**Hand-over after the visit: AC servo motor for an automation brand**

The customer sells drives for packaging and machine-tool axes under its own name and has the motors made under contract. It needs a 1.5 kW AC servo motor with an absolute encoder, 30,000 a year.

**Ratings**
- 7.2 N m at 2,000 r/min continuously, 21.5 N m for a few seconds, 3,000 r/min at most.
- The brand's own 200 V three-phase amplifier gives 11 A continuously and 32 A at peak. It also feeds the encoder, with a backup battery for power cuts.
- 980 N across the shaft's tip and 490 N along the shaft. Bearings must last 10,000 hours at rated speed under the full side load.
- Even turning at a crawl.
- Position known over many turns as soon as power returns.
- No holding torque is needed with the power off.

**Fit**
- Flange 130 mm square, corners within a 165 mm circle. Pilot for a 110 H7 bore. Four M8 cap screws on a 145 mm circle, put in from the motor's side.
- Plain shaft, 24 h6, tip 55 mm from the mounting face.
- Existing cables: a four-pin MS size 18-10 power plug and a ten-pin CM10 encoder plug.
- At most 180 mm behind the mounting face, 125 mm from the axis to the highest point, and 145 mm wide. Cables must not add to the length.
- At most 8.5 kg; one fitter lifts it into place.

**Surroundings**
- Horizontal shaft, air up to 40 °C, coolant spray and hosing. IP67 with plugs fitted, except at the shaft, which must still keep out oil splashed from the driven machine.
- Service staff must be able to change the encoder from the rear with the motor still bolted on.

**Maker**
A contract builder of small electric motors. Dies are acceptable at this volume. Its winding shop has needle winders only, and final assembly is by hand at benches.

The designer's answer:

**What the shaft asks for**

The continuous point is 7.2 N m × 209 rad/s = 1.5 kW. The side load matters more for the structure. With bearing centres 19 and 111 mm behind the mounting face, 980 N at the tip puts 980 × 166 / 92 = 1,770 N on the front bearing and 790 N on the rear one. A 6206 of 19.5 kN lasts (19.5 / 1.77)³ million turns, or 11,200 hours at 2,000 r/min. The rear bearing can be a 6204, whose 12.8 kN gives about 35,000 hours.

The shaft's weakest place is the grinding relief behind the 24 mm journal, 23.5 mm across and 50 mm from the tip. There, 49 N m gives 38 MPa in bending. Even tripled for the groove's notch effect, to 115 MPa, that stays below the 200 MPa or so that C45 endures in rotating bending.

**Filling 180 mm**

From the mounting face I place the front bearing at 11 to 27 mm, the stator iron at 34 to 90, the rear bearing at 104 to 118 and the encoder behind 124.3. The encoder's cap ends at 162.5. A power receptacle on the rear would stand another 21.5 mm out, 184 mm in all before its plug is fitted, so it goes on top. It sits on a pedestal over the rear bracket, and its rim is 112.5 mm above the axis.

The body behind the flange is a cross, 130 mm over its arms. Its corners are scooped to a 12 mm radius, which leaves 7.4 mm from each mounting bolt's centre to the metal. A 13 mm M8 head passes.

The housing could be one die casting. Over 82 mm, one degree of draft takes 1.4 mm a side out of a bore that has to grip the stator evenly. I use a sawn length of 6063 extrusion instead, which has no draft and brings its grooves with it. Flange, seal cover, rear bracket, pedestal, encoder base and cap are A380 die castings, machined where they fit something.

**Torque from a 122 mm stator**

The rotor is 80 mm over its banding and the bore 81.5, so the air gap is 0.75 mm. With 56 mm of iron, rated torque asks for 7.2 / (2π × 0.040² × 0.056) = 12.8 kPa of shear in the gap, reasonable for magnets without a fan.

A distributed winding on eight poles would span about 38 mm at mid-slot, and its coil heads would cross. Twelve coils, each on its own tooth, stand only 12 mm beyond the iron. A jointed core would be easier to wind, but has to be closed and held round afterwards. The shop's needle winders can fill a closed ring if I leave them a lane, so neighbouring coils stay 2.9 mm apart.

Each coil has 100 turns of 0.63 mm wire, and the four coils of a phase lie in parallel. Four in series would need 25 turns of wire twice as thick, stiff to lay round a 10 mm tooth. I estimate 0.74 N m per ampere, still to be measured: 9.7 A rated and 29 A at peak. The induced voltage at 3,000 r/min is then 0.74 / √3 × 314 = 134 V, below the supply. A turn is about 170 mm long, so a hot coil has some 1.3 Ω, and the winding loses 12 × 2.43² × 1.3 = 92 W.

Twelve slots and eight poles cog every 15 degrees. I split the magnets into two rows, 7.5 degrees apart, so that their main ripples oppose. The key on the rotor sheet stands half that angle off a pole, so the second row uses the same sheet turned over. At top speed a 28 g magnet pulls outward with about 100 N. Eight of them load a 0.3 × 28 mm glass band to about 15 MPa.

**Keeping the stator tight in aluminium**

The frame is bored 0.18 mm under the stator. Heating both to 100 °C loses about 0.11 mm of that and leaves 0.07 at the nominal sizes. The loosest pair within tolerance starts with only 0.105 and would let go, so stators and frames must be paired by size. At 170 °C the frame slips over the cold stator with 0.25 mm to spare. Because it stretches as it cools, both end registers are skimmed afterwards, true to the stator's bore. That extra operation keeps the rotor central in its gap. A pin through the frame's wall guides the stator by a notch.

**Bearings and thrust**

The front bearing locates the shaft both ways, between a collar and a circlip. The seal cover clamps its outer ring and stands 0.25 mm clear of the flange, so the screws' force goes into the bearing. Four M4 screws at 1 N m give about 5 kN against 490 N of thrust. The rear bearing slides in its seat against a 90 N wave washer, because steel shaft and aluminium housing grow differently.

**An encoder that comes off alone**

A code disc directly on the motor shaft saves two bearings. But in the same place it would be 126 mm from the locating bearing, and 80 K of warming moves it about 0.12 mm against the housing, a quarter of the 0.5 mm reading gap. The front bearing's end play adds to that, and a swap in the field would mean setting glass beside a machine. I give the encoder its own spindle, two preloaded 688 bearings and an Oldham slider. Three M3 screws and a dowel hold it to the bracket. With the power off, two magnetic latches on the amplifier's battery count the turns of a small magnet in the spindle's end. Of the board's chips, only the optical detector is in the model yet.

**Wires and water**

Four tinned copper hoops in a moulded ring join the coils: one per phase and one for the star point. All 27 joints are open forks, so bench workers lay the wires in from above instead of threading them. Three phase leads and an earth lead of 1.5 mm² rise through a window in the bracket to the power receptacle. Six thin wires run from the encoder receptacle to a plug on the board, in a loop that lets the cap be lifted. No cable crosses the moving joint.

O-rings of 1.5 mm cord, squeezed by 0.35, seal flange, cover, bracket and power receptacle. The pedestal stands on two bare metal lands, which also earth it, with a 3 mm gasket squeezed to 2.3 between them. A lip seal with its open side outward keeps out splashed oil.

**Putting it together**

The wound and impregnated stator goes into the hot frame, which is then skimmed and painted. The rear bracket follows. The flange, already carrying bearing, rotor and seal cover, enters from the front on a guide, because the magnets pull sideways. Pedestal and power receptacle come next, then slider, encoder and cap. For service, four cap screws, one plug and three base screws free the encoder. The new unit's offset from the magnet poles must then be stored.

**Check against the brief**

- Volume, 30,000: dies, extrusion and needle winding suit it; assembly time is to be tested.
- 7.2 and 21.5 N m, 3,000 r/min, and 9.7 and 29 A against 11 and 32: to be tested, with the heating. The currents rest on my estimated torque constant, and at peak only 9 % is left for saturation of the iron, which must be calculated before release.
- 980 N: met, 115 MPa at the shaft's notch against about 200. 490 N: met, through circlip and shoulder one way (8 MPa on the groove), collar and cover the other (580 N with the wave washer, against 5 kN).
- Bearing life: met for fatigue, but narrowly, with 11,200 hours under side load alone and about 10,900 with the rotor's weight added. Full thrust at the same time is not in that sum, nor is the grease's life at running heat, which has to be worked out from the maker's data.
- Even turning: to be tested.
- Position after power loss: to be tested. It holds while the amplifier's battery lasts, and the sensor chips' pin assignments still want checking against their data sheets.
- No holding torque: no brake fitted.
- Pilot 110 h7, 9 mm holes on 145 mm, shaft 24 h6 with its tip at 55 mm, and both plugs: met. The flange is 130 mm square, but its cast corners lie on the 165 mm circle itself and need a tolerance that only goes inward.
- Size: met, 162.5 mm behind the face (180 allowed), 112.5 above the axis (125), 130.3 wide over the labels (145). Both plugs leave upward.
- Mass: about 7.3 to 7.5 kg, an estimate to be weighed; inside 8.5.
- IP67, hosing and oil splash: to be tested, hosing separately, as IP67 covers no jets. The cap and the encoder receptacle have no metal stops, so their gaskets' squeeze depends on even tightening; stops must be added.
- Encoder change from the rear: met, with the offset to store.
- 40 °C air: missed so far, and my main worry. I estimate 92 to 105 °C at the encoder board. Its controller, memory and line driver, still to be drawn, must be 125 °C grades, and the plug and its socket are rated for 85 °C at most and must be replaced by a hotter grade. The other chips and the nitrile seals need confirming at that heat.

design.py (build123d, millimetres) builds the pieces and their assembly, and ends with product, the parts list, where each made piece names the folder of its shop programs. Its other words: bodies: what moves as one, the first standing still; joins: how the copies of a body hold; joints: a tree, each at 0 in the pose drawn; flexible: thin and springy; cables: drawn only; order: each copy with the way it comes from, and how far; show: about six seconds of the product at work; stands: false if it is held, hung or bolted down; mounted: what a wall, door or bench holds; in_place: wound, tied or threaded where it sits; yearly: how many are made in a year; spec: the ratings, loads, sizes and flows of such a product; drives: what moves each axis; tools: tool points with their payload; tolerances: datums, sizes and fits that matter, by piece. Part 1 of 3:

FILE: design.py
"""AC servo motor, 1.5 kW at 2000 r/min, 200 V, 130 mm flange, with absolute encoder."""

import functools
import math

from build123d import *


# The motor's frame: Z runs along the shaft from the mounting face to the rear, Y is up. Names in _Z are stations on it.
SQUARE = 130
HALF = SQUARE / 2
FLANGE_T = 12
FRAME_Z = 15
BRACKET_Z = 97
BACK_Z = 124.3
END_Z = 162.5
STOCK = 0.6  # on die-cast faces that are machined
LEAD_IN, BLEND = 0.5, 0.8
EDGE_BREAK = 0.4  # round the turned end faces of flange and bracket, where a hand takes the motor
CLEARANCE = {2.5: 2.7, 3: 3.4, 4: 4.5, 5: 5.5}
GASKET_HOLE = 4.3  # for M4
PITCH = {2.5: 0.45, 3: 0.5, 4: 0.7, 5: 0.8}

CORNER_CIRCLE, CORNER_R = 165, 4
PILOT_D, PILOT_H = 109.98, 3  # 110 h7
BOLT_CIRCLE, BOLT_HOLE = 145, 9
TIE_CIRCLE = 137  # the M5 screws and dowels that join flange, frame and bracket
FRONT_TIE_ANGLE, FRONT_DOWEL_ANGLE = 30, 240
REAR_TIE_ANGLE, REAR_DOWEL_ANGLE = 60, 300
NOTCH_W, NOTCH_DEPTH = 13, 7
DOWEL_D, DOWEL_L, DOWEL_IN, DOWEL_FIT, DOWEL_SLIP = 5, 10, 6, 0.02, 5.2  # the holes in the frame have room for its growth on the stator
FLANGE_WALL, FLANGE_WEB_Z, FLANGE_STEP_R, FLANGE_DIP_Z = 4, 9, 48.3, 2
FLANGE_RIM, BOLT_BOSS_D, TIE_BOSS_D, NOTCH_WALL, POCKET_START = 2.1, 14, 9.2, 2.4, 12
FLANGE_RIB_Z, FLANGE_BOSS_Z, BOSS_END_Z = 16, 18, 30
FRONT_BOSS_D, FRONT_LIP_D = 69, 54
SCREW_BOSS_D = {3: 7, 4: 9}

# Frame
LOBE_W, LOBE_R, RELIEF_R = 85, 2.5, 12
SIDE_GROOVE_AT, SIDE_GROOVE_W, SIDE_GROOVE_DEPTH = 26, 6, 3.5
TOP_GROOVE_AT, TOP_GROOVE_PITCH, TOP_GROOVE_W, TOP_GROOVE_DEPTH = 14.5, 6.5, 4, 2.5
FRAME_L = BRACKET_Z - FRAME_Z
FRONT_BORE, REAR_BORE, EXTRUDED_BORE = 121, 122.5, 119.6
SHRINK_FIT = 0.18  # on the stator: 0.07 is left at 100 C, and the frame goes on at 170 C with 0.25 of play
TIE_TAP = 15  # blind
SPIGOT_L, SPIGOT_PLAY, ROOM_R = 6, 0.03, 57.8
CORD, GROOVE_W, GROOVE_DEPTH, GROOVE_AT = 1.5, 2, 1.15, 2  # O-rings

# Seal cover
COVER_D, COVER_BORE, COVER_FRONT_Z = 89, 90, -2.5
COVER_SEAT_Z, COVER_GAP = 5.5, 0.25  # the cover stands clear of the flange, so that its screws clamp the bearing's outer ring
RECESS_D, RECESS_Z, COVER_HOLE = 45, 1.5, 34
POCKET_R0, POCKET_R1, POCKET_ANGLE, POCKET_DEPTH, COVER_RIB = 26, 40.5, 27, 4.5, 3.5
COVER_CIRCLE, COVER_NOTCH_W, COVER_TAP = 76, 11, 8.5
JACK_THREAD = 5  # two of the screw holes are tapped, to jack the cover out
SEAL_D, SEAL_W, SEAL_Z, SEAL_GRIP = 45, 6, 3, 0.2
COVER_CORE_R, COVER_CORE_W, COVER_CORE_Z = 26.5, 3.4, (0.5, 5)

# Shaft and bearings (bore, outside, width)
SHAFT_D, TIP_Z, SHOULDER_Z, TIP_CHAMFER, CENTRE_D = 23.99, -55, -5, 1, 5  # 24 h6
TRACK_D, TRACK_NOSE = 29.9, 27.3
FRONT_BEARING, FRONT_BEARING_Z = (30, 62, 16), 11  # 6206
REAR_BEARING, REAR_BEARING_Z = (20, 47, 14), 104  # 6204
SEAT_FIT, FRONT_SEAT_FIT, CORE_FIT = 0.01, 0.015, 0.06  # the locating bearing sits on m5 and in K7
CIRCLIP_T, CIRCLIP_GROOVE_D, CIRCLIP_GROOVE_W = 1.5, 28.6, 1.6  # DIN 471
WAVE_OD, WAVE_ID, WAVE_T, WAVE_H = 46.6, 39.2, 0.6, 2.2
COLLAR_D, CORE_BORE, NECK_D, TAIL_D, TAIL_Z, TAIL_CENTRE_D = 39, 36, 26, 15, 122.5, 5
RELIEF_W, RELIEF_DEPTH = 1.3, 0.25  # run-outs for the grinding wheel
KEYWAY_W, KEYWAY_DEPTH, KEY_W, KEY_H = 6, 3, 5.9, 2.5
SLOT_W, SLOT_DEPTH, SLOT_LEAD, SLOT_LEAD_ANGLE = 3, 3.6, 0.8, 30  # Oldham coupling

# Stator: 12 tooth coils of 100 turns, four in parallel in each phase, in star
TEETH, SHEET, SHEETS, STACK_Z = 12, 0.5, 112, 34
STACK = SHEET * SHEETS
STACK_END_Z = STACK_Z + STACK
STATOR_D, AIR_BORE = 122, 81.5
STATOR_BORE = STATOR_D - SHRINK_FIT
TOOTH_W, SHOE_AT, YOKE_AT, MOUTH_W, MOUTH_R, SLOT_R = 10, 42.5, 53.5, 3, 0.4, 0.6
STATOR_KEY_D, STATOR_KEY_L, STATOR_KEY_Y, STATOR_KEY_Z, KEY_NOTCH_W, KEY_NOTCH_AT = 3, 6, 6, 80, 3.1, 58.6
LINER, LAP, LINER_PLAY = 0.25, 3, 0.2  # the liner laps each insulator by the creepage distance
WEDGE_W, WEDGE_T = 9, 0.35
CROWN, CHEEK_T, INNER_CHEEK_H, OUTER_CHEEK_W, OUTER_CHEEK_H = 1.5, 2, 10, 26.8, 12.5
SADDLE, SADDLE_R = LAP + CROWN, CROWN - 0.2
PEG_AT, PEG_D, PEG_L, PEG_HOLE = 56.3, 1.8, 3, 1.9
# Two gaps are the lane of the winding needle. A coil side has 64 mm2 for 31 of copper (49 %), 39 over the enamel
COIL_FROM, COIL_TO, COIL_GAP, WIRE_D, WIRE_BEND = SHOE_AT + LINER, YOKE_AT - LINER, 1.5, 0.7, 2.2
LUG_W, LUG_H = 3.7, 2
RING_Z = STACK_END_Z + OUTER_CHEEK_H
RING_R0, RING_R1, RING_FLOOR, RING_H, RING_WALL = 42, 55.4, 1.2, 4.7, 1.3
BUS_R = {"Star": 43.9, "U": 46.4, "V": 48.9, "W": 51.4}
BUS_T, BUS_H, BUS_PLAY, BUS_START, BUS_ARC = 0.8, 2.5, 0.2, 266.5, 352  # 1.7 between phases, and 2.5 over a wall from a fork to the next ring
FORK_W, FORK_SLOT, FORK_FLOOR, FORK_H = 2.8, 0.8, 5.3, 7.5  # a tab for a coil's end, from the bus ring's lower edge
LEAD_FORK_W, LEAD_FORK_SLOT, LEAD_FORK_FLOOR, LEAD_FORK_H = 4, 1.7, 6.6, 9.3  # a tab for a phase lead
LEAD_ANGLE = {"U": 97.5, "V": 105, "W": 112.5}
START_R, FINISH_R, WIRE_NOTCH_W = 54.2, 41.4, 1.2  # where the coils' ends pass the connection ring

# Rotor: 8 poles in two staggered rows
POLES, STAGGER = 8, 7.5
FLAT_AT, RIDGE_H = 33, 1
MAGNET_W, MAGNET_T, MAGNET_L, CROWN_R, BAND_T = 25, 6.7, STACK / 2, 20, 0.3
PLATE_D, PLATE_T = 76, 3

# Rear bracket, measured from its joint with the frame
BRACKET_L = BACK_Z - BRACKET_Z
BRACKET_FLOOR, BRACKET_RIB, BRACKET_BOSS = 24, 18, 13
BRACKET_ROOM_R, BRACKET_RIM, RELIEF_WALL, POCKET_CORNER_R = 58.2, 3.5, 3, (2.3, 3, 2.3)
CORE_PIN_D, CORE_PIN_L, CORE_PIN_R, CORE_PIN_ANGLES = 5.2, 22, 64.7, (22, 35.5)  # from the middle of a side; they core the corners that hold a screw or the dowel
REAR_BOSS_D, REGISTER_D, REGISTER_PLAY = 55, 36, 0.06
WASHER_SEAT = REAR_BEARING_Z + REAR_BEARING[2] + WAVE_H - BRACKET_Z
EARTH_R, EARTH_ANGLE, EARTH_TAP, LOCK_WASHER_T = 36, 70, 8.3, 1.2
WINDOW_W, WINDOW_L, WINDOW_R, WINDOW_Z, WINDOW_DEPTH = 18, 15, 5.5, 108.5, 14
TERMINAL_T, TERMINAL_L, TERMINAL_TUBE = 1.6, 14, 4.2
LEAD_D, LEAD_BEND = 2.4, 8

# Pedestal and power receptacle, MIL-DTL-5015 shell size 18
POWER_X, POWER_Z, POWER_TOP = -13.5, 101.8, 112.5
GASKET_T, GASKET_GAP = 1, 0.8
FOOT_W, FOOT_FROM_Z, FOOT_TO_Z, FOOT_H = 58, 97.3, 123.8, 6
FOOT_SCREW_X, FOOT_SCREW_Z = 23.5, (102.5, 117)
FOOT_TAP, FOOT_DRILL = 7.1, 8.2  # none of them opens into the sealed room
LAND_W, LAND_H, FOOT_GASKET_W, FOOT_GASKET_T = 11, 2.3, 34, 3  # the foot stands on two bare lands, metal to metal, with the gasket between them
LAND_CORE_D, LAND_CORE_L = (2.9, 5), 7
TOWER_W, TOWER_DRAFT, TOWER_R = 38, 2.5, 2
TOWER_BORE, TOWER_FLOOR, TOWER_POCKET_H, TOWER_TAP, TOWER_CORE_D = 28, 3, 9, 6, 6
SHELL_RING, SHELL_RING_SEAT = 29, 32.2  # the receptacle seats on bare metal, outside its O-ring
SHELL_D, SHELL_H, SHELL_BORE, SHELL_PITCH, SHELL_TURNS = 28.6, 19, 24, 25.4 / 18, 11  # 1-1/8-18 UNEF
SHELL_FLANGE, SHELL_FLANGE_T, SHELL_HOLES = 35, 2.5, 27
PIN_D, PIN_SPACING, PIN_TIP, INSERT_H = 2.4, 7.2, 19.5, 5
SHELL_KEY_ANGLE = -90  # insert 18-10: seen from the plug, A (U), B (V), C (W) and D (earth) follow the key clockwise
SHELL_TAIL, CUP_L = 5, 5
PEDESTAL_Y = HALF + LAND_H
SHELL_Y = POWER_TOP - SHELL_H - SHELL_FLANGE_T
PEDESTAL_H = SHELL_Y - PEDESTAL_Y

# Encoder, measured from the bracket's back
BASE_D, BASE_T, BASE_PILOT_H, CUP_D, CUP_WALL = 62, 3, 2.5, 48, 2
BASE_SCREW_R, BASE_SCREW_ANGLE, BASE_TAP = 27.5, 90, 8
BASE_DOWEL_D, BASE_DOWEL_L, BASE_DOWEL_IN, BASE_DOWEL_ANGLE, BASE_DOWEL_SLIP = 3, 8, 5.5, 0, 3.1  # the encoder goes on in one position only
SMALL_BEARING, SMALL_BEARING_AT = (8, 16, 5), 5.7  # 688
SPACER_L, SPACER_BORE, SMALL_WAVE = 2, 8.05, (13, 15.6, 0.2)  # the wave washer pushes the outer rings apart with 14 N
BASE_BOSS_D, BASE_ENTRY_D, BASE_LIP_D, BASE_LIP_T = 21, 17, 13.5, 1.2
HUB_AT = SMALL_BEARING_AT + 2 * SMALL_BEARING[2] + SPACER_L
SLIDER_T, SLIDER_PLAY = 1.6, 0.3
TONGUE_L, TONGUE_H, TONGUE_T, TONGUE_R = 13.6, 3.4, 2.45, 1
LEAF_T, LEAF_W, LEAF_LEG, LEAF_CROWN_R, LEAF_GRIP, LEAF_FREE = 0.25, 2.4, 1, 20, 0.1, 7  # its crown is bent 7 degrees further than it sits: 5 N
SPINDLE_AT = TAIL_Z - BACK_Z + SLIDER_T + 2 * SLIDER_PLAY
ABUT_D, SPINDLE_FIT, HUB_BORE, GLUE_PLAY = 10.4, 0.006, 7.98, 0.03
DISC_D, DISC_BORE, DISC_T, DISC_AT, HUB_D, HUB_T = 33, 12, 1, HUB_AT + 3.3, 20, 1.5
DISC_PLAY = 0.2  # on its pilot: the disc is pushed true to its tracks under a microscope before the glue is cured
SPINDLE_END, TURN_MAGNET_D, TURN_MAGNET_T, TURN_MAGNET_SEAT = DISC_AT + DISC_T + 0.6, 5, 2, 5.05
READ_GAP, DETECTOR_T = 0.5, 0.9
CUP_H = DISC_AT + DISC_T + READ_GAP + DETECTOR_T
TRACK_R, LED_ANGLE, LED_H, LED_GAP, LED_SEAT_D, LED_TOWER_D, LED_TOWER_H = 14.5, 180, 6.2, 0.8, 5.5, 8, 16
LED_AT = DISC_AT - LED_GAP - LED_H
LED_LEAD_L, LED_LEAD_SIDE, LED_SLOT_W, LED_SLOT_FLOOR = 3, 1.27, 2, 7
LED_PAD_R, LED_PAD_SIDE, SLACK_R = 20, 1.27, 27
BOARD_T, BOARD_SCREW_R, BOARD_SCREW_ANGLE, BOARD_TAP = 1.6, 20.5, 30, 6
BOARD_DOWEL_D, BOARD_DOWEL_L, BOARD_DOWEL_IN, BOARD_DOWEL_ANGLES, BOARD_DOWEL_SLIP = 2.5, 6, 4, (90, 330), 2.55
SOCKET_Y, SOCKET_PITCH, SOCKET_H, PLUG_TOP, PLUG_GRIP = -10, 1.25, 4.1, 7.3, 0.04  # JST GH, six ways
CAP_Z = BACK_Z + GASKET_GAP
CAP_H = END_Z - CAP_Z
CAP_FLANGE, CAP_FLANGE_T, CAP_AF, CAP_ROOM_AF, CAP_WALL = 74, 4, 70, 65.6, 2.5
CAP_SCREWS, CAP_TAP = 59, 8.5
SIGNAL_Z, SIGNAL_TOP, SIGNAL_SEAT, SIGNAL_PAD_W = 150, 50.9, 35.5, 23
SIGNAL_RIB_W, SIGNAL_RIB_IN, SIGNAL_TAP = 6.4, 25.8, 5.9
SIGNAL_FLANGE, SIGNAL_FLANGE_T, SIGNAL_HOLES, SIGNAL_HOLE, SIGNAL_PITCH, SIGNAL_TAIL = 20, 2, 15, 12, 2.4, 8.5

# Labels
LABEL_T, WARNING_W, WARNING_Z, WARNING_Y = 0.15, 15, 58.5, -4.5
RATING_L, RATING_H = 55, 35


def polar(r, angle):
    return r * math.cos(math.radians(angle)), r * math.sin(math.radians(angle))


def turned_by(point, angle):
    c, s = polar(1, angle)
    return point[0] * c - point[1] * s, point[0] * s + point[1] * c


def slope(length, angle):
    return length * math.tan(math.radians(angle))


def square_pattern(spacing):
    return [(sx * spacing / 2, sy * spacing / 2) for sx, sy in ((1, 1), (-1, 1), (-1, -1), (1, -1))]


def circle_pattern(r, count, angle):
    return [polar(r, angle + 360 * k / count) for k in range(count)]


def outline(points):
    """A face through corners (x, y), or (x, y, radius) where the corner is rounded."""
    with BuildSketch() as flat:
        turning = sum(a[0] * b[1] - a[1] * b[0] for a, b in zip(points, [*points[1:], points[0]]))
        Polygon(*[p[:2] for p in (points if turning > 0 else points[::-1])], align=None)
        for radius in sorted({p[2] for p in points if len(p) > 2}):
            spots = [p for p in points if p[2:] == (radius,)]
            fillet([v for v in flat.vertices() if any(math.dist((v.X, v.Y), p[:2]) < 1e-6 for p in spots)], radius)
    return flat.sketch


def section(points):
    """Half a section through the axis, from corners (radius, z)."""
    return Plane.XZ * outline(points)


def rearward(z):
    return Plane.XY.offset(z)


def forward(z):
    return Plane((0, 0, z), x_dir=(1, 0, 0), z_dir=(0, 0, -1))


def drafted(plane, sketch, height, angle, edge=0):
    """A wall, rib or pocket that narrows away from its plane, with its far edges rounded."""
    with BuildPart() as lump:
        extrude(sketch, height, dir=(0, 0, 1))
        draft(lump.faces().filter_by(Plane.XY, reverse=True), Plane.XY, angle)
        if edge:
            fillet(lump.faces().sort_by(Axis.Z)[-1].edges(), edge)
    return plane.location * lump.part


def core(sketch, mouth, floor, angle):
    """A pocket that narrows toward the front, from z = mouth to z = floor."""
    return drafted(forward(mouth), mirror(sketch, Plane.XZ, mode=Mode.PRIVATE), mouth - floor, angle, 0.55)


def boss(plane, d, height, angle, edge=0):
    """A round boss or core pin that narrows away from its plane."""
    top = (d / 2 - slope(height, angle), height)
    with BuildPart() as lump:
        revolve(section([(0, 0), (d / 2, 0), (*top, edge) if edge else top, (0, height)]), Axis.Z)
    return plane.location * lump.part


def disc(d, at=(0, 0)):
    with BuildSketch() as flat:
        with Locations(at):
            Circle(d / 2)
    return flat.sketch


def slab(w, h, r, at=(0, 0)):
    with BuildSketch() as flat:
        with Locations(at):
            RectangleRounded(w, h, r)
    return flat.sketch


def octagon(across, r):
    with BuildSketch() as flat:
        RegularPolygon(across / 2, 8, major_radius=False, rotation=22.5)
        fillet(flat.vertices(), r)
    return flat.sketch


def notch(width, length):
    """A U, round about the origin and open toward +x."""
    with BuildSketch() as flat:
        with Locations((length / 2, 0)):
            SlotCenterToCenter(length, width)
    return flat.sketch


def arc_slot(r, width, start, arc):
    with BuildSketch() as flat:
        with BuildLine() as middle:
            CenterArc((0, 0), r, start, arc)
        SlotArc(middle.wire(), width)
    return flat.sketch


def drill_depth(d, tap):
    return tap + 3 * PITCH[d]


@functools.cache
def drilled_hole(d, depth):
    """Along +z, with its 118 degree point."""
    with BuildPart() as hole:
        revolve(section([(0, 0), (d / 2, 0), (d / 2, depth), (0, depth + slope(d / 2, 31))]), Axis.Z)
    return hole.part


@functools.cache
def tapped_hole(d, tap, drill=None):
    """A blind thread along +z, tap deep."""
    with BuildPart() as hole:
        add(drilled_hole(d - PITCH[d], drill or drill_depth(d, tap)))
        extrude(disc(d), tap)
    return hole.part


def dowel_seat(d, length):
    """Reamed for a pin that is pressed in by length."""
    return drilled_hole(d - DOWEL_FIT, length + 1)


def coupling_slot():
    """Along y, from z = 0 on, with its lead-in."""
    half = [(SLOT_W / 2 + slope(SLOT_LEAD, SLOT_LEAD_ANGLE), 0), (SLOT_W / 2, SLOT_LEAD), (SLOT_W / 2, SLOT_DEPTH)]
    with BuildPart() as slot:
        extrude(section([*half, *[(-x, z) for x, z in half[::-1]]]), TAIL_D, both=True)
    return slot.part


def cross_corners(lands=False):
    """The body's section: a cross with round reliefs for the mounting bolts. lands: the pedestal's seat, as cast."""
    quarter = [(HALF, LOBE_W / 2, LOBE_R), (LOBE_W / 2, LOBE_W / 2, RELIEF_R), (LOBE_W / 2, HALF, LOBE_R)]
    corners = [(*turned_by(p, 90 * k), p[2]) for k in range(4) for p in quarter]
    if lands:
        edge, inner, floor, top = POWER_X + FOOT_W / 2, FOOT_W / 2 - LAND_W - 1.5 * STOCK, HALF + 1.5 * STOCK, PEDESTAL_Y + 1.5 * STOCK
        corners[3:4] = [(edge + 1, HALF), (edge, top), *[(POWER_X + s * inner, y) for s, y in ((1, top), (1, floor), (-1, floor), (-1, top))], (-LOBE_W / 2, top, BLEND)]
    return corners


def frame_corners():
    """The extruded section: the cross with its grooves."""
    top = [s * (TOP_GROOVE_AT + k * TOP_GROOVE_PITCH) for s in (-1, 1) for k in range(3)]
    corners = []
    for k in range(4):
        places, w, depth = (sorted(top), TOP_GROOVE_W, TOP_GROOVE_DEPTH) if k == 1 else ((-SIDE_GROOVE_AT, SIDE_GROOVE_AT), SIDE_GROOVE_W, SIDE_GROOVE_DEPTH)
        for y in places:
            groove = [(HALF, y - w / 2, 0.5), (HALF - depth, y - w / 2, 0.8), (HALF - depth, y + w / 2, 0.8), (HALF, y + w / 2, 0.5)]
            corners += [(*turned_by(p, 90 * k), p[2]) for p in groove]
        corners += cross_corners()[3 * k:3 * k + 3]
    return corners


def flange_outline():
    with BuildSketch() as flat:
        Rectangle(SQUARE, SQUARE)
        Circle(CORNER_CIRCLE / 2, mode=Mode.INTERSECT)
        fillet(flat.vertices(), CORNER_R)
    return flat.sketch


def ring_groove(r, z):
    """An O-ring's groove from z on, in a spigot that enters a bore of radius r."""
    return [(r + 1, z), (r - GROOVE_DEPTH, z), (r - GROOVE_DEPTH, z + GROOVE_W), (r + 1, z + GROOVE_W)]


def end_face(part, z):
    """The largest flat face at a station."""
    return part.faces().filter_by(Plane.XY).filter_by_position(Axis.Z, z - 0.01, z + 0.01).sort_by(SortBy.AREA)[-1]


# ---------------------------------------------------------------- front flange

FRONT_TIES = circle_pattern(TIE_CIRCLE / 2, 4, FRONT_TIE_ANGLE)
REAR_TIES = circle_pattern(TIE_CIRCLE / 2, 4, REAR_TIE_ANGLE)
BOLTS = circle_pattern(BOLT_CIRCLE / 2, 4, 45)
COVER_SCREWS = circle_pattern(COVER_CIRCLE / 2, 4, 45)
FRONT_DOWEL, REAR_DOWEL = polar(TIE_CIRCLE / 2, FRONT_DOWEL_ANGLE), polar(TIE_CIRCLE / 2, REAR_DOWEL_ANGLE)
FRONT_SHOULDER_Z = FRONT_BEARING_Z + FRONT_BEARING[2]
FRONT_SPIGOT_R, REAR_SPIGOT_R = (FRONT_BORE - SPIGOT_PLAY) / 2, (REAR_BORE - SPIGOT_PLAY) / 2
FLANGE_SEAT_R = (FRONT_BEARING[1] - SEAT_FIT) / 2
SWING_R = CORNER_CIRCLE / 2 + 1

# Turned profiles, (radius, z), in the way the tool runs
FLANGE_PILOT = [(PILOT_D / 2 - LEAD_IN, -PILOT_H), (PILOT_D / 2, LEAD_IN - PILOT_H), (PILOT_D / 2, 0)]
FLANGE_BORE = [(COVER_BORE / 2 + 0.3, -PILOT_H), (COVER_BORE / 2, 0.3 - PILOT_H), (COVER_BORE / 2, COVER_SEAT_Z),
               (FLANGE_SEAT_R + LEAD_IN, COVER_SEAT_Z), (FLANGE_SEAT_R, COVER_SEAT_Z + 1), (FLANGE_SEAT_R, FRONT_SHOULDER_Z),
               (FRONT_LIP_D / 2 - 1, FRONT_SHOULDER_Z)]
FLANGE_SPIGOT = [(FRONT_SPIGOT_R - LEAD_IN, FRAME_Z + SPIGOT_L), (FRONT_SPIGOT_R, FRAME_Z + SPIGOT_L - LEAD_IN), (FRONT_SPIGOT_R, FRAME_Z)]


def flange_pocket(corners, bosses=()):
    """What the spigot and the bosses leave of an outline in the first quarter."""
    with BuildSketch() as flat:
        add(outline(corners))
        Circle(FRONT_SPIGOT_R + 0.85, mode=Mode.SUBTRACT)
        for d, place in bosses:
            add(Pos(place) * Rot(0, 0, 90) * disc(d), mode=Mode.SUBTRACT)
        fillet(flat.vertices(), 1.2)
    return flat.sketch


@functools.cache
def flange_cores():
    """The pockets in the back of the plate, outside the spigot"""
    top, rim, (tie_x, tie_y), bolt = FRAME_Z + STOCK, HALF - FLANGE_RIM, FRONT_TIES[0], BOLTS[0][0]
    clear = NOTCH_W / 2 + NOTCH_WALL
    beside = flange_pocket([(bolt, POCKET_START), (rim, POCKET_START), (rim, tie_y - clear), (bolt, tie_y - clear)])
    corners = [(POCKET_START, tie_y - clear), (tie_x - clear, tie_y - clear), (tie_x - clear, bolt), (bolt - 3.5, bolt), (bolt - 3.5, rim), (POCKET_START, rim)]
    small = Pos(rim - 2.8, tie_y + clear + 1.8) * slab(5.6, 3.6, 1.5)
    behind = Pos(tie_x, tie_y) * arc_slot(TIE_BOSS_D / 2 + 1.2, 2.4, 115, 130)
    with BuildPart() as cores:
        for turn in range(0, 360, 90):
            dowel = [(TIE_BOSS_D, turned_by(FRONT_DOWEL, -turn))] if 0 < FRONT_DOWEL_ANGLE - turn < 90 else []
            for sketch in (beside, small, flange_pocket(corners, [(BOLT_BOSS_D, BOLTS[0]), *dowel])):
                add(core(Rot(0, 0, turn) * sketch, top, FLANGE_WALL, 2.8))
            add(core(Rot(0, 0, turn) * behind, top, NOTCH_DEPTH + 3.5, 4.2))
        with Locations(*FRONT_TIES, FRONT_DOWEL):
            add(boss(forward(top), DOWEL_D - 0.4, top - NOTCH_DEPTH, 3.3))
    return cores.part


def cover_screw_core():
    return boss(rearward(COVER_SEAT_Z - STOCK), 3.1, COVER_TAP - 1, 3.4)


@functools.cache
def flange_casting():
    """Parted at the back of the plate."""
    nose, rim, hub = -PILOT_H - STOCK, FRAME_Z + SPIGOT_L + STOCK, FRONT_BOSS_D / 2
    bore, lip = FRONT_BEARING[1] / 2, FRONT_LIP_D / 2
    with BuildPart() as casting:
        add(drafted(forward(FLANGE_T), flange_outline(), FLANGE_T + STOCK, 1.5))
        add(drafted(rearward(FLANGE_T), outline(cross_corners()), FRAME_Z + STOCK - FLANGE_T, 3))
        revolve(section([(0, nose), (PILOT_D / 2 + 0.5, nose), (PILOT_D / 2 + 0.7, -STOCK, 0.6), (FRONT_SPIGOT_R, -STOCK), (FRONT_SPIGOT_R + 0.7, FRAME_Z), (FRONT_SPIGOT_R + 0.4, rim), (0, rim)]), Axis.Z)
        # The dished back and the bearing boss
        revolve(section([(0, rim + 1), (ROOM_R, rim + 1), (ROOM_R - 0.75, FLANGE_WALL, 1), (PILOT_D / 2 - 0.5, FLANGE_WALL, 1), (PILOT_D / 2 - 3, FLANGE_DIP_Z, 1), (FLANGE_STEP_R + 0.5, FLANGE_DIP_Z, 1),
                         (FLANGE_STEP_R, FLANGE_WEB_Z, 1.5), (0, FLANGE_WEB_Z)]), Axis.Z, mode=Mode.SUBTRACT)
        revolve(section([(0, FLANGE_WALL), (hub + 3, FLANGE_WALL), (hub + 3, FLANGE_WEB_Z), (hub + 0.9, FLANGE_WEB_Z, 1.5), (hub, BOSS_END_Z, 1), (0, BOSS_END_Z)]), Axis.Z)
        with PolarLocations(0, 8, 22.5):
            add(drafted(rearward(FLANGE_DIP_Z - 1), slab(ROOM_R - hub + 4, 3.8, 1.5, ((ROOM_R + hub) / 2 - 0.5, 0)), FLANGE_RIB_Z - FLANGE_DIP_Z + 1, 3))
        with PolarLocations(COVER_CIRCLE / 2, 4, 45):
            add(drafted(rearward(FLANGE_WEB_Z - 1), slab(SCREW_BOSS_D[4] + 4, SCREW_BOSS_D[4], 4, (-2, 0)), FLANGE_BOSS_Z - FLANGE_WEB_Z + 1, 3, 1))
        add(flange_cores(), mode=Mode.SUBTRACT)
        # Cored for the cover and the bearing
        revolve(section([(0, nose), (COVER_BORE / 2 - 0.3, nose), (COVER_BORE / 2 - 0.8, COVER_SEAT_Z - STOCK, 0.8), (bore - 0.25, COVER_SEAT_Z - STOCK),
                         (bore - 1.05, FRONT_SHOULDER_Z - STOCK, 0.8), (lip, FRONT_SHOULDER_Z - STOCK), (lip - 0.3, BOSS_END_Z), (0, BOSS_END_Z)]), Axis.Z, mode=Mode.SUBTRACT)
        with Locations(COVER_SCREWS):
            add(cover_screw_core(), mode=Mode.SUBTRACT)
        with PolarLocations(0, 4):
            add(drafted(rearward(-STOCK), Pos(FRONT_TIES[0]) * notch(NOTCH_W, 10), NOTCH_DEPTH + STOCK, 4, 0.8), mode=Mode.SUBTRACT)
        with Locations(BOLTS):
            add(boss(rearward(-STOCK), BOLT_HOLE - 0.5, FLANGE_T + STOCK, 3), mode=Mode.SUBTRACT)
    return casting.part


def make_flange():
    with BuildPart() as flange:
        add(flange_casting())
        revolve(section([(0, -5), (SWING_R, -5), (SWING_R, 0), *FLANGE_PILOT[::-1], *FLANGE_BORE, (0, FRONT_SHOULDER_Z)]), Axis.Z, mode=Mode.SUBTRACT)
        revolve(section([(ROOM_R - 2, BOSS_END_Z), (ROOM_R - 2, FRAME_Z + SPIGOT_L), *FLANGE_SPIGOT, (SWING_R, FRAME_Z), (SWING_R, BOSS_END_Z)]), Axis.Z, mode=Mode.SUBTRACT)
        revolve(section(ring_groove(FRONT_BORE / 2, FRAME_Z + GROOVE_AT)), Axis.Z, mode=Mode.SUBTRACT)
        with BuildSketch():
            with Locations(BOLTS):
                Circle(BOLT_HOLE / 2)
            with Locations(FRONT_TIES):
                Circle(CLEARANCE[5] / 2)
        extrude(amount=FRAME_Z, mode=Mode.SUBTRACT)
        with Locations([(*p, COVER_SEAT_Z) for p in COVER_SCREWS]):
            add(tapped_hole(4, COVER_TAP), mode=Mode.SUBTRACT)
        add(Pos(FRONT_DOWEL) * forward(FRAME_Z).location * dowel_seat(DOWEL_D, DOWEL_IN), mode=Mode.SUBTRACT)
        face = end_face(flange.part, 0)
        mouths = face.edges().filter_by(GeomType.CIRCLE).filter_by(lambda edge: math.isclose(edge.radius, BOLT_HOLE / 2))
        chamfer([*face.outer_wire().edges(), *mouths], EDGE_BREAK)
    return flange.part


# ---------------------------------------------------------------- seal cover

COVER_SPIGOT_R = FLANGE_SEAT_R - SPIGOT_PLAY / 2
COVER_BACK_Z, COVER_GROOVE_Z = COVER_SEAT_Z - COVER_GAP, COVER_SEAT_Z + 1.5
COVER_BACK = [(COVER_SPIGOT_R - 0.7, FRONT_BEARING_Z), (COVER_SPIGOT_R, FRONT_BEARING_Z - 0.7), (COVER_SPIGOT_R, COVER_BACK_Z),
              (COVER_D / 2 - 0.8, COVER_BACK_Z), (COVER_D / 2 + 1, COVER_BACK_Z - 1.8)]
JACK_HOLES, PLAIN_HOLES = COVER_SCREWS[::2], COVER_SCREWS[1::2]
COVER_SEAL_BORE = [(SEAL_D / 2 + 0.4, FRONT_BEARING_Z), (SEAL_D / 2, FRONT_BEARING_Z - 1.2), (SEAL_D / 2, SEAL_Z), (COVER_HOLE / 2, SEAL_Z), (COVER_HOLE / 2, RECESS_Z - 0.5)]


def cover_pocket(side):
    """One of the two pockets beside a rib."""
    with BuildSketch() as flat:
        Circle(POCKET_R1)
        Circle(POCKET_R0, mode=Mode.SUBTRACT)
        tip = (COVER_RIB / 2 / slope(1, POCKET_ANGLE), side * COVER_RIB / 2)
        add(outline([tip, (COVER_D, tip[1]), polar(COVER_D, side * POCKET_ANGLE)]), mode=Mode.INTERSECT)
        fillet(flat.vertices(), 2.5)
    return flat.sketch


@functools.cache
def cover_cores():
    """The spigot is cored from the back, deeper behind the screws"""
    end = FRONT_BEARING_Z + STOCK
    with BuildPart() as cores:
        with PolarLocations(0, 4):
            for z, middle, arc in zip(COVER_CORE_Z, (45, 0), (24, 44)):
                add(drafted(forward(end), arc_slot(COVER_CORE_R, COVER_CORE_W, middle - arc / 2, arc), end - z, 3.2, 0.6))
    return cores.part


@functools.cache
def cover_casting():
    """Parted at the back of the disc."""
    back, end = COVER_BACK_Z + STOCK, FRONT_BEARING_Z + STOCK
    with BuildPart() as casting:
        revolve(section([(COVER_HOLE / 2 - 0.7, RECESS_Z), (RECESS_D / 2 - 0.4, RECESS_Z, 0.8), (RECESS_D / 2, COVER_FRONT_Z, 0.5), (COVER_D / 2 - 0.25, COVER_FRONT_Z, 0.5),
                         (COVER_D / 2, back), (COVER_SPIGOT_R + 0.8, back, 0.8), (COVER_SPIGOT_R + 0.4, end), (SEAL_D / 2 - 0.3, end),
                         (SEAL_D / 2 - 0.9, SEAL_Z + STOCK, 0.8), (COVER_HOLE / 2 - 0.4, SEAL_Z + STOCK)]), Axis.Z)
        with PolarLocations(0, 4):
            for side in (1, -1):
                add(drafted(rearward(COVER_FRONT_Z), cover_pocket(side), POCKET_DEPTH, 8, 1), mode=Mode.SUBTRACT)
        with PolarLocations(COVER_CIRCLE / 2, 4, 45):
            add(drafted(rearward(COVER_FRONT_Z), notch(COVER_NOTCH_W, 10), POCKET_DEPTH, 6, 0.8), mode=Mode.SUBTRACT)
        add(cover_cores(), mode=Mode.SUBTRACT)
    return casting.part


def make_cover():
    end = FRONT_BEARING_Z + 1
    with BuildPart() as cover:
        add(cover_casting())
        revolve(section([(0, end), (0, RECESS_Z - 0.5), *COVER_SEAL_BORE[::-1], *COVER_BACK, (COVER_D / 2 + 1, end)]), Axis.Z, mode=Mode.SUBTRACT)
        revolve(section(ring_groove(FRONT_BEARING[1] / 2, COVER_GROOVE_Z)), Axis.Z, mode=Mode.SUBTRACT)
        with BuildSketch():
            with Locations(PLAIN_HOLES):
                Circle(CLEARANCE[4] / 2)
            with Locations(JACK_HOLES):
                Circle(JACK_THREAD / 2)
        extrude(amount=COVER_BACK_Z, mode=Mode.SUBTRACT)
    return cover.part


# ---------------------------------------------------------------- frame

# Both registers are skimmed to these sizes, true to the stator's bore, once the frame has shrunk on
STATOR_SEAT = STACK_Z - FRAME_Z
FRAME_BORE = [(REAR_BORE / 2 + LEAD_IN, FRAME_L), (REAR_BORE / 2, FRAME_L - 1), (REAR_BORE / 2, STATOR_SEAT + STACK + 1), (STATOR_BORE / 2, STATOR_SEAT + STACK),
              (STATOR_BORE / 2, STATOR_SEAT), (FRONT_BORE / 2, STATOR_SEAT), (FRONT_BORE / 2, 1), (FRONT_BORE / 2 + LEAD_IN, 0)]


def make_frame():
    with BuildPart() as frame:
        extrude(outline(frame_corners()), FRAME_L)
        revolve(section([(0, 0), (0, FRAME_L), *FRAME_BORE]), Axis.Z, mode=Mode.SUBTRACT)
        for end, ties, dowel in ((rearward(0), FRONT_TIES, FRONT_DOWEL), (forward(FRAME_L), REAR_TIES, REAR_DOWEL)):
            with Locations([Pos(p) * end.location for p in ties]):
                add(tapped_hole(5, TIE_TAP), mode=Mode.SUBTRACT)
            add(Pos(dowel) * end.location * drilled_hole(DOWEL_SLIP, DOWEL_L - DOWEL_IN + 1), mode=Mode.SUBTRACT)
        # A pin, pressed in with sealant under the rating plate, stands in the bore and guides the stator by its notch
        extrude(Plane.YZ.offset(HALF) * disc(STATOR_KEY_D - DOWEL_FIT, (STATOR_KEY_Y, STATOR_KEY_Z - FRAME_Z)), -STATOR_KEY_L, mode=Mode.SUBTRACT)
    return frame.part


# ---------------------------------------------------------------- rear bracket

REAR_BOSS_AT = REAR_BEARING_Z - BRACKET_Z
EARTH = polar(EARTH_R, EARTH_ANGLE)
BASE_SCREWS, BASE_DOWEL = circle_pattern(BASE_SCREW_R, 3, BASE_SCREW_ANGLE), polar(BASE_SCREW_R, BASE_DOWEL_ANGLE)
FOOT_SCREWS = [(POWER_X + s * FOOT_SCREW_X, z) for s in (1, -1) for z in FOOT_SCREW_Z]
REAR_GROOVE_AT = -GROOVE_AT - GROOVE_W
BRACKET_SPIGOT = [(REAR_SPIGOT_R - LEAD_IN, -SPIGOT_L), (REAR_SPIGOT_R, LEAD_IN - SPIGOT_L), (REAR_SPIGOT_R, 0)]
BRACKET_BORE = [(REAR_BEARING[1] / 2 + 0.7, REAR_BOSS_AT), (REAR_BEARING[1] / 2 + SEAT_FIT / 2, REAR_BOSS_AT + 1), (REAR_BEARING[1] / 2 + SEAT_FIT / 2, WASHER_SEAT),
                (REGISTER_D / 2, WASHER_SEAT), (REGISTER_D / 2, BRACKET_L + 1)]


def downward(x, y, z):
    """On a face that looks up, with +z into the metal."""
    return Location(Plane((x, y, z), x_dir=(1, 0, 0), z_dir=(0, -1, 0)))


def bracket_pocket(corner):
    """It cores a free corner of the cross, outside the spigot."""
    with BuildSketch() as flat:
        Rectangle(HALF - BRACKET_RIM, LOBE_W / 2 - RELIEF_WALL, align=(Align.MIN, Align.MIN))
        Circle(REAR_SPIGOT_R + 0.85, mode=Mode.SUBTRACT)
        fillet(flat.vertices(), corner)
    return flat.sketch


def slide_cores():
    """A slide forms the window for the leads, and cores the thick land at its two threads and between them."""
    (x, front), (_, rear) = FOOT_SCREWS[:2]
    with BuildPart() as cores:
        add(drafted(Plane(downward(POWER_X, HALF + 2 * STOCK, WINDOW_Z - BRACKET_Z)), slab(WINDOW_W, WINDOW_L, WINDOW_R), WINDOW_DEPTH, 2.8))
        for z, d in ((front, LAND_CORE_D[0]), ((front + rear) / 2, LAND_CORE_D[1]), (rear, LAND_CORE_D[0])):
            add(boss(Plane(downward(x, PEDESTAL_Y + 2 * STOCK, z - BRACKET_Z)), d, LAND_CORE_L, 3.8, 0.55))
    return cores.part


@functools.cache
def bracket_casting():
    """Parted at its joint with the frame."""
    nose, end, hub, bore = -SPIGOT_L - STOCK, BRACKET_L + STOCK, REAR_BOSS_D / 2, REAR_BEARING[1] / 2
    root = BRACKET_FLOOR + 1
    with BuildPart() as casting:
        add(drafted(rearward(-STOCK), outline(cross_corners(lands=True)), end + STOCK, 1))
        add(boss(forward(-STOCK), 2 * (REAR_SPIGOT_R + 0.7), SPIGOT_L, 3))
        add(boss(rearward(nose), 2 * BRACKET_ROOM_R, BRACKET_FLOOR - nose, 1.5, 0.6), mode=Mode.SUBTRACT)
        for turn, corner in zip((0, 90, 180), POCKET_CORNER_R):
            add(drafted(rearward(-STOCK), Rot(0, 0, turn) * bracket_pocket(corner), BRACKET_FLOOR + STOCK, 2.1, 0.55), mode=Mode.SUBTRACT)
        with Locations([p for a in CORE_PIN_ANGLES for p in (*circle_pattern(CORE_PIN_R, 4, -a), polar(CORE_PIN_R, 270 + a))]):
            add(boss(rearward(-STOCK), CORE_PIN_D, CORE_PIN_L, 2.1, 0.55), mode=Mode.SUBTRACT)
        revolve(section([(0, root), (hub + 3, root), (hub + 3, BRACKET_FLOOR), (hub + 0.7, BRACKET_FLOOR, 1), (hub, REAR_BOSS_AT - STOCK), (0, REAR_BOSS_AT - STOCK)]), Axis.Z)
        with PolarLocations(0, 4, 45):
            add(drafted(forward(root), slab(BRACKET_ROOM_R - hub + 4, 3.6, 1.5, ((BRACKET_ROOM_R + hub) / 2 + 0.5, 0)), root - BRACKET_RIB, 3.5))
        with Locations([*square_pattern(CAP_SCREWS), EARTH]):
            add(boss(forward(root), SCREW_BOSS_D[4], root - BRACKET_BOSS, 2.8))
        with Locations([*BASE_SCREWS, BASE_DOWEL]):
            add(boss(forward(root), SCREW_BOSS_D[3], root - BRACKET_BOSS - 1, 3))
        revolve(section([(0, 0), (bore - 0.1, 0), (bore - 1.05, WASHER_SEAT - STOCK, 0.8), (REGISTER_D / 2 - 0.3, WASHER_SEAT - STOCK), (REGISTER_D / 2 - 0.8, end), (0, end)]), Axis.Z, mode=Mode.SUBTRACT)
        with Locations(REAR_TIES):
            add(boss(rearward(-STOCK), CLEARANCE[5] - 0.2, end + STOCK, 1.8), mode=Mode.SUBTRACT)
        with Locations(REAR_DOWEL):
            add(boss(rearward(-STOCK), DOWEL_D - 0.3, BRACKET_FLOOR - 2, 2), mode=Mode.SUBTRACT)
        add(slide_cores(), mode=Mode.SUBTRACT)
    return casting.part


def make_bracket():
    with BuildPart() as bracket:
        add(bracket_casting())
        inside = [(REAR_BOSS_D / 2 + 2, -SPIGOT_L), (REAR_BOSS_D / 2 + 2, REAR_BOSS_AT)]
        revolve(section([(0, -8), (SWING_R, -8), (SWING_R, 0), *BRACKET_SPIGOT[::-1], *inside, *BRACKET_BORE, (0, BRACKET_L + 1)]), Axis.Z, mode=Mode.SUBTRACT)
        revolve(section(ring_groove(REAR_BORE / 2, REAR_GROOVE_AT)), Axis.Z, mode=Mode.SUBTRACT)
        revolve(section([(0, BRACKET_L - LEAD_IN), (REGISTER_D / 2, BRACKET_L - LEAD_IN), (REGISTER_D / 2 + LEAD_IN, BRACKET_L), (SWING_R, BRACKET_L),
                         (SWING_R, BRACKET_L + 1), (0, BRACKET_L + 1)]), Axis.Z, mode=Mode.SUBTRACT)
        with BuildSketch():
            with Locations(REAR_TIES):
                Circle(CLEARANCE[5] / 2)
        extrude(amount=BRACKET_L, mode=Mode.SUBTRACT)
        with Locations([Pos(p) * forward(BRACKET_L).location for p in square_pattern(CAP_SCREWS)]):
            add(tapped_hole(4, CAP_TAP), mode=Mode.SUBTRACT)
        with Locations([Pos(p) * forward(BRACKET_L).location for p in BASE_SCREWS]):
            add(tapped_hole(3, BASE_TAP), mode=Mode.SUBTRACT)
        add(Pos(BASE_DOWEL) * forward(BRACKET_L).location * dowel_seat(BASE_DOWEL_D, BASE_DOWEL_IN), mode=Mode.SUBTRACT)
        with Locations((*EARTH, BRACKET_BOSS)):
            add(tapped_hole(4, EARTH_TAP), mode=Mode.SUBTRACT)
        with Locations(REAR_DOWEL):
            add(dowel_seat(DOWEL_D, DOWEL_IN), mode=Mode.SUBTRACT)
        # The pedestal's lands, the gasket's seat and the pedestal's threads
        for x, y, width in ((0, PEDESTAL_Y, SQUARE), (POWER_X, HALF, FOOT_W - 2 * LAND_W)):
            with Locations((x, y, 0)):
                Box(width, 5, 2 * SQUARE, align=(Align.CENTER, Align.MIN, Align.CENTER), mode=Mode.SUBTRACT)
        with Locations([downward(x, PEDESTAL_Y, z - BRACKET_Z) for x, z in FOOT_SCREWS]):
            add(tapped_hole(4, FOOT_TAP, FOOT_DRILL), mode=Mode.SUBTRACT)
        chamfer(end_face(bracket.part, BRACKET_L).outer_wire().edges(), EDGE_BREAK)
    return bracket.part


# ---------------------------------------------------------------- pedestal: z is up, y runs to the rear

FOOT_L, FOOT_MID = FOOT_TO_Z - FOOT_FROM_Z, (FOOT_FROM_Z + FOOT_TO_Z) / 2 - POWER_Z
FOOT_HOLES = [(s * FOOT_SCREW_X, z - POWER_Z) for s in (1, -1) for z in FOOT_SCREW_Z]
WINDOW_MID = WINDOW_Z - POWER_Z


def pedestal_cores():
    """From below: over the bracket's window, and under the receptacle's screws"""
    with BuildPart() as cores:
        add(drafted(rearward(-STOCK), slab(WINDOW_W, WINDOW_L, WINDOW_R, (0, WINDOW_MID)), TOWER_POCKET_H + STOCK, 4, 1))
        with Locations(square_pattern(SHELL_HOLES)):
            add(boss(rearward(-STOCK), TOWER_CORE_D, PEDESTAL_H - TOWER_TAP + STOCK, 2.3, 0.6))
    return cores.part


@functools.cache
def pedestal_casting():
    """Parted at its sole."""
    top = PEDESTAL_H + STOCK
    with BuildPart() as casting:
        add(drafted(rearward(-STOCK), slab(FOOT_W, FOOT_L, 2, (0, FOOT_MID)), FOOT_H + STOCK, 2, 0.5))
        add(drafted(rearward(-STOCK), slab(TOWER_W, TOWER_W, TOWER_R), top + STOCK, TOWER_DRAFT))
        add(boss(forward(top), TOWER_BORE, top - TOWER_FLOOR, 2.1, 1.5), mode=Mode.SUBTRACT)
        add(pedestal_cores(), mode=Mode.SUBTRACT)
    return casting.part


def make_pedestal():
    with BuildPart() as pedestal:
        add(pedestal_casting())
        Box(SQUARE, SQUARE, PEDESTAL_H, align=(Align.CENTER, Align.CENTER, Align.MIN), mode=Mode.INTERSECT)
        with BuildSketch():
            with Locations(FOOT_HOLES):
                Circle(CLEARANCE[4] / 2)
        extrude(amount=FOOT_H, mode=Mode.SUBTRACT)
        with BuildSketch(forward(PEDESTAL_H)):
            with Locations(square_pattern(SHELL_HOLES)):
                Circle(3 / 2)
        extrude(amount=TOWER_TAP, mode=Mode.SUBTRACT)
        extrude(forward(PEDESTAL_H) * disc(SHELL_RING_SEAT), GROOVE_DEPTH, mode=Mode.SUBTRACT)
    return pedestal.part


def make_pedestal_gasket():
    with BuildPart() as gasket:
        with BuildSketch():
            add(slab(FOOT_GASKET_W, FOOT_L, 2, (0, FOOT_MID)))
            add(slab(WINDOW_W, WINDOW_L, WINDOW_R, (0, WINDOW_MID)), mode=Mode.SUBTRACT)
        extrude(amount=FOOT_GASKET_T)
    return gasket.part


# ---------------------------------------------------------------- shaft and rotor

CORE_Z, CORE_END_Z = STACK_Z - PLATE_T, STACK_END_Z + PLATE_T + 1
REAR_SEAT_END_Z = REAR_BEARING_Z + REAR_BEARING[2] + LEAD_IN
FRONT_SEAT_R, CORE_SEAT_R, REAR_SEAT_R = (FRONT_BEARING[0] + FRONT_SEAT_FIT) / 2, (CORE_BORE + CORE_FIT) / 2, (REAR_BEARING[0] + SEAT_FIT) / 2
CIRCLIP_GROOVE_Z = FRONT_BEARING_Z - CIRCLIP_T - 0.02  # the groove's spare width lies under the bearing
KEYWAY_Z = CORE_Z + KEYWAY_W / 2


def shaft_front(stock=0):
    """From the tip to the collar. stock: left on the faces that are ground."""
    r, track, seat = SHAFT_D / 2 + stock, TRACK_D / 2 + stock, FRONT_SEAT_R + stock
    return [(SHAFT_D / 2 - TIP_CHAMFER, TIP_Z), (r, TIP_Z + TIP_CHAMFER + stock), (r, SHOULDER_Z), (TRACK_NOSE / 2, SHOULDER_Z), (track, SHOULDER_Z + 3 + 2.3 * stock),
            (track, CIRCLIP_GROOVE_Z + 0.5), (seat, FRONT_BEARING_Z - 0.5), (seat, FRONT_SHOULDER_Z), (COLLAR_D / 2, FRONT_SHOULDER_Z), (COLLAR_D / 2, CORE_Z)]

def shaft_rear(stock=0):
    """From the tail to the collar."""
    seat, core = REAR_SEAT_R + stock, CORE_SEAT_R + stock
    return [(TAIL_D / 2 - LEAD_IN, TAIL_Z), (TAIL_D / 2, TAIL_Z - LEAD_IN), (TAIL_D / 2, REAR_SEAT_END_Z), (REAR_SEAT_R - LEAD_IN, REAR_SEAT_END_Z),
            (seat, REAR_SEAT_END_Z - LEAD_IN - stock), (seat, REAR_BEARING_Z), (NECK_D / 2, REAR_BEARING_Z), (NECK_D / 2, CORE_END_Z),
            (CORE_SEAT_R - LEAD_IN, CORE_END_Z), (core, CORE_END_Z - 1 - 2 * stock), (core, CORE_Z), (COLLAR_D / 2, CORE_Z)]


# (floor radius, front edge, width)
SHAFT_GROOVES = [(SHAFT_D / 2 - RELIEF_DEPTH, SHOULDER_Z - RELIEF_W, RELIEF_W), (CIRCLIP_GROOVE_D / 2, CIRCLIP_GROOVE_Z, CIRCLIP_GROOVE_W),
                 (FRONT_BEARING[0] / 2 - RELIEF_DEPTH, FRONT_SHOULDER_Z - RELIEF_W, RELIEF_W), (CORE_BORE / 2 - RELIEF_DEPTH, CORE_Z, RELIEF_W),
                 (REAR_BEARING[0] / 2 - RELIEF_DEPTH, REAR_BEARING_Z, RELIEF_W)]


def make_shaft():
    tail_centre = [(TAIL_CENTRE_D / 2, TAIL_Z), (0, TAIL_Z - slope(TAIL_CENTRE_D / 2, 60))]
    tip_centre = [(0, TIP_Z + slope(CENTRE_D / 2, 60)), (CENTRE_D / 2, TIP_Z)]
    with BuildPart() as shaft:
        revolve(section([*tip_centre, *shaft_front(), *shaft_rear()[-2::-1], *tail_centre]), Axis.Z)
        for r, z, w in SHAFT_GROOVES:
            revolve(section([(r, z), (r + 2, z), (r + 2, z + w), (r, z + w)]), Axis.Z, mode=Mode.SUBTRACT)
        with BuildSketch(Plane.YZ.offset(CORE_BORE / 2 - KEYWAY_DEPTH)):  # for the laminations' keys
            with Locations((0, (KEYWAY_Z + CORE_END_Z + 1) / 2)):
                SlotCenterToCenter(CORE_END_Z + 1 - KEYWAY_Z, KEYWAY_W, rotation=90)
        extrude(amount=2 * KEYWAY_DEPTH, mode=Mode.SUBTRACT)
        add(forward(TAIL_Z).location * coupling_slot(), mode=Mode.SUBTRACT)
    return shaft.part


def rotor_corners():
    """Eight flats with a ridge between each two. The key stands half the stagger off a pole, so the second row is the first turned over."""
    side = MAGNET_W / 2 + 0.05
    pole = [(FLAT_AT + RIDGE_H, -side, 0.3), (FLAT_AT, -side, 0.25), (FLAT_AT, side, 0.25), (FLAT_AT + RIDGE_H, side, 0.3)]
    return [(*turned_by(p, STAGGER / 2 + 360 * k / POLES), p[2]) for k in range(POLES) for p in pole]


def make_rotor_lamination():
    with BuildPart() as sheet:
        with BuildSketch():
            add(outline(rotor_corners()))
            Circle(CORE_BORE / 2, mode=Mode.SUBTRACT)
            add(slab(2 * KEY_H, KEY_W, 0.3, (CORE_BORE / 2, 0)))
        extrude(amount=SHEET)
    return sheet.part


def make_magnet():
    with BuildPart() as magnet:
        with BuildSketch() as end:
            with Locations((MAGNET_T - CROWN_R, 0)):
                Circle(CROWN_R)
            Rectangle(2 * MAGNET_T, MAGNET_W, align=(Align.MIN, Align.CENTER), mode=Mode.INTERSECT)
            chamfer(end.vertices().group_by(Axis.X)[0], 0.3)
        extrude(amount=MAGNET_L)
    return magnet.part


def make_band():
    """Glass tape, drawn tight from crown to crown."""
    across = 2 * (polar(FLAT_AT + MAGNET_T - CROWN_R, 180 / POLES)[0] + CROWN_R)
    with BuildPart() as band:
        with BuildSketch():
            add(octagon(across + 2 * BAND_T, CROWN_R + BAND_T), rotation=180 / POLES)
            add(octagon(across, CROWN_R), rotation=180 / POLES, mode=Mode.SUBTRACT)
        extrude(amount=MAGNET_L)
    return band.part


PLATE_BORE = [(CORE_BORE / 2 + 0.3, PLATE_T), (CORE_BORE / 2, PLATE_T - 0.3), (CORE_BORE / 2, 0)]


def make_balance_plate():
    with BuildPart() as plate:
        revolve(section([*PLATE_BORE, (PLATE_D / 2, 0), (PLATE_D / 2, PLATE_T)]), Axis.Z)
    return plate.part


# ---------------------------------------------------------------- stator: a tooth lies along x

SLOT_ANGLE = 180 / TEETH
TOOTH_ANGLES = [2 * SLOT_ANGLE * k for k in range(TEETH)]
MOUTH_AT = turned_by((SHOE_AT, TOOTH_W / 2), -SLOT_ANGLE)[0]
LIP_AT, LINER_L = MOUTH_W / 2 + MOUTH_R, STACK + 2 * (LAP - LINER_PLAY)


def slot_wall(inset=0):
    """The corners of a slot that lies along x, from one shoe round to the other, inset from the steel."""
    y = TOOTH_W / 2 + inset
    shoe = (MOUTH_AT + inset - y * polar(1, SLOT_ANGLE)[1]) / polar(1, SLOT_ANGLE)[0]
    flank = [(*turned_by((x, y), -SLOT_ANGLE), SLOT_R - inset) for x in (shoe, YOKE_AT - inset)]
    return [*flank, ((YOKE_AT - inset) / polar(1, SLOT_ANGLE)[0], 0, SLOT_R - inset), *[(x, -y, r) for x, y, r in flank[::-1]]]


def slot_corners():
    """The slot that follows the first tooth, with its mouth."""
    mouth = [(AIR_BORE / 2 - 2, -MOUTH_W / 2), (MOUTH_AT, -MOUTH_W / 2, MOUTH_R)]
    corners = [*mouth, *slot_wall(), *[(p[0], -p[1], *p[2:]) for p in mouth[::-1]]]
    return [(*turned_by(p, SLOT_ANGLE), *p[2:]) for p in corners]


def key_notch_corners():
    return [(x, STATOR_KEY_Y + s * KEY_NOTCH_W / 2, 0.3) for x, s in ((KEY_NOTCH_AT, 1), (KEY_NOTCH_AT, -1), (STATOR_D / 2 + 1, -1), (STATOR_D / 2 + 1, 1))]


def make_stator_lamination():
    slot = outline(slot_corners())
    with BuildPart() as sheet:
        with BuildSketch():
            Circle(STATOR_D / 2)
            Circle(AIR_BORE / 2, mode=Mode.SUBTRACT)
            with PolarLocations(0, TEETH):
                add(slot, mode=Mode.SUBTRACT)
            with PolarLocations(PEG_AT, TEETH):
                Circle(PEG_HOLE / 2, mode=Mode.SUBTRACT)
            add(outline(key_notch_corners()), mode=Mode.SUBTRACT)
        extrude(amount=SHEET)
    return sheet.part


def liner_corners(inset):
    return [(MOUTH_AT + inset, -LIP_AT), *slot_wall(inset), (MOUTH_AT + inset, LIP_AT)]


def make_slot_liner():
    """One folded sheet lines a whole slot, and stands out at both ends."""
    with BuildPart() as liner:
        extrude(outline([*liner_corners(0), *liner_corners(LINER)[::-1]]), LINER_L, dir=(0, 0, 1))
    return liner.part


def make_slot_wedge():
    """It closes a slot's mouth behind the liner's lips."""
    with BuildPart() as wedge:
        extrude(slab(WEDGE_W, LINER_L, 1.5), WEDGE_T)
    return wedge.part


def both_sides(half):
    return outline([*half, *[(p[0], -p[1], *p[2:]) for p in half[::-1]]])


def make_insulator():
    """An end cap for a tooth. Its foot carries the steel's outline on under the liners, and saddle and cheeks cover their edges. A peg locates it."""
    flank, outer, back, bore = TOOTH_W / 2, OUTER_CHEEK_W / 2, COIL_TO + CHEEK_T, AIR_BORE / 2 + 0.15
    shoe = lambda x, y: turned_by((x, -y), SLOT_ANGLE)
    face = [(bore, flank / 2), shoe(bore, LIP_AT)]
    foot = [*face, shoe(MOUTH_AT, LIP_AT), (SHOE_AT, flank, SLOT_R), (YOKE_AT, flank, SLOT_R), (YOKE_AT, outer), (back, outer), (back, PEG_D), (PEG_AT + PEG_D / 2 + 0.2, PEG_D)]
    with BuildPart() as insulator:
        extrude(both_sides(foot), LAP, dir=(0, 0, 1))
        with BuildSketch(Plane.YZ.offset(COIL_FROM - 1)) as saddle:
            with Locations((0, LAP)):
                Rectangle(TOOTH_W + 2 * LINER, CROWN, align=(Align.CENTER, Align.MIN))
            fillet(saddle.vertices().group_by(Axis.Y)[-1], SADDLE_R)
        extrude(amount=COIL_TO - COIL_FROM + 2)
        add(drafted(rearward(LAP), both_sides([*face, shoe(MOUTH_AT + LINER, LIP_AT), shoe(MOUTH_AT + LINER, -slot_wall(LINER)[0][1])]), INNER_CHEEK_H - LAP, 0.6))
        add(drafted(rearward(LAP), both_sides([(COIL_TO, outer), (back, outer)]), OUTER_CHEEK_H - LAP, 0.6))
        with Locations((COIL_TO, 0, OUTER_CHEEK_H)):  # takes a lug of the connection ring
            Box(3 * CHEEK_T, LUG_W + 0.3, 2 * LUG_H + 0.4, mode=Mode.SUBTRACT)
        add(drafted(Plane.XY, slab(YOKE_AT - SHOE_AT, TOOTH_W - 2 * CROWN, 1, ((SHOE_AT + YOKE_AT) / 2, 0)), LAP, 1, 0.5), mode=Mode.SUBTRACT)
        with Locations((PEG_AT, 0)):
            add(boss(forward(0), PEG_D, PEG_L, 0.6, 0.3))
    return insulator.part


def coil_build(x):
    """The winding's thickness at x along the tooth."""
    return slope(x, SLOT_ANGLE) - COIL_GAP - TOOTH_W / 2 - LINER


def make_coil():
    w, h = TOOTH_W + 2 * LINER, STACK + 2 * SADDLE
    with BuildPart() as coil:
        for x in (COIL_FROM, COIL_TO):
            with BuildSketch(Plane.YZ.offset(x)):
                RectangleRounded(w + 2 * coil_build(x), h + 2 * coil_build(x), SADDLE_R + coil_build(x))
        loft(ruled=True)
        chamfer([e for f in coil.faces().filter_by(Axis.X) for e in f.edges()], 0.4)
        with BuildSketch(Plane.YZ.offset(COIL_FROM)):
            RectangleRounded(w, h, SADDLE_R)
        extrude(amount=COIL_TO - COIL_FROM, mode=Mode.SUBTRACT)
        with BuildSketch(Plane.XY.offset(-h)):  # it follows the liners' corners
            with Locations(*[(x, s * w / 2) for x in (COIL_FROM, COIL_TO) for s in (1, -1)]):
                Rectangle(0.4, 0.4, rotation=45)
        extrude(amount=2 * h, mode=Mode.SUBTRACT)
    return coil.part
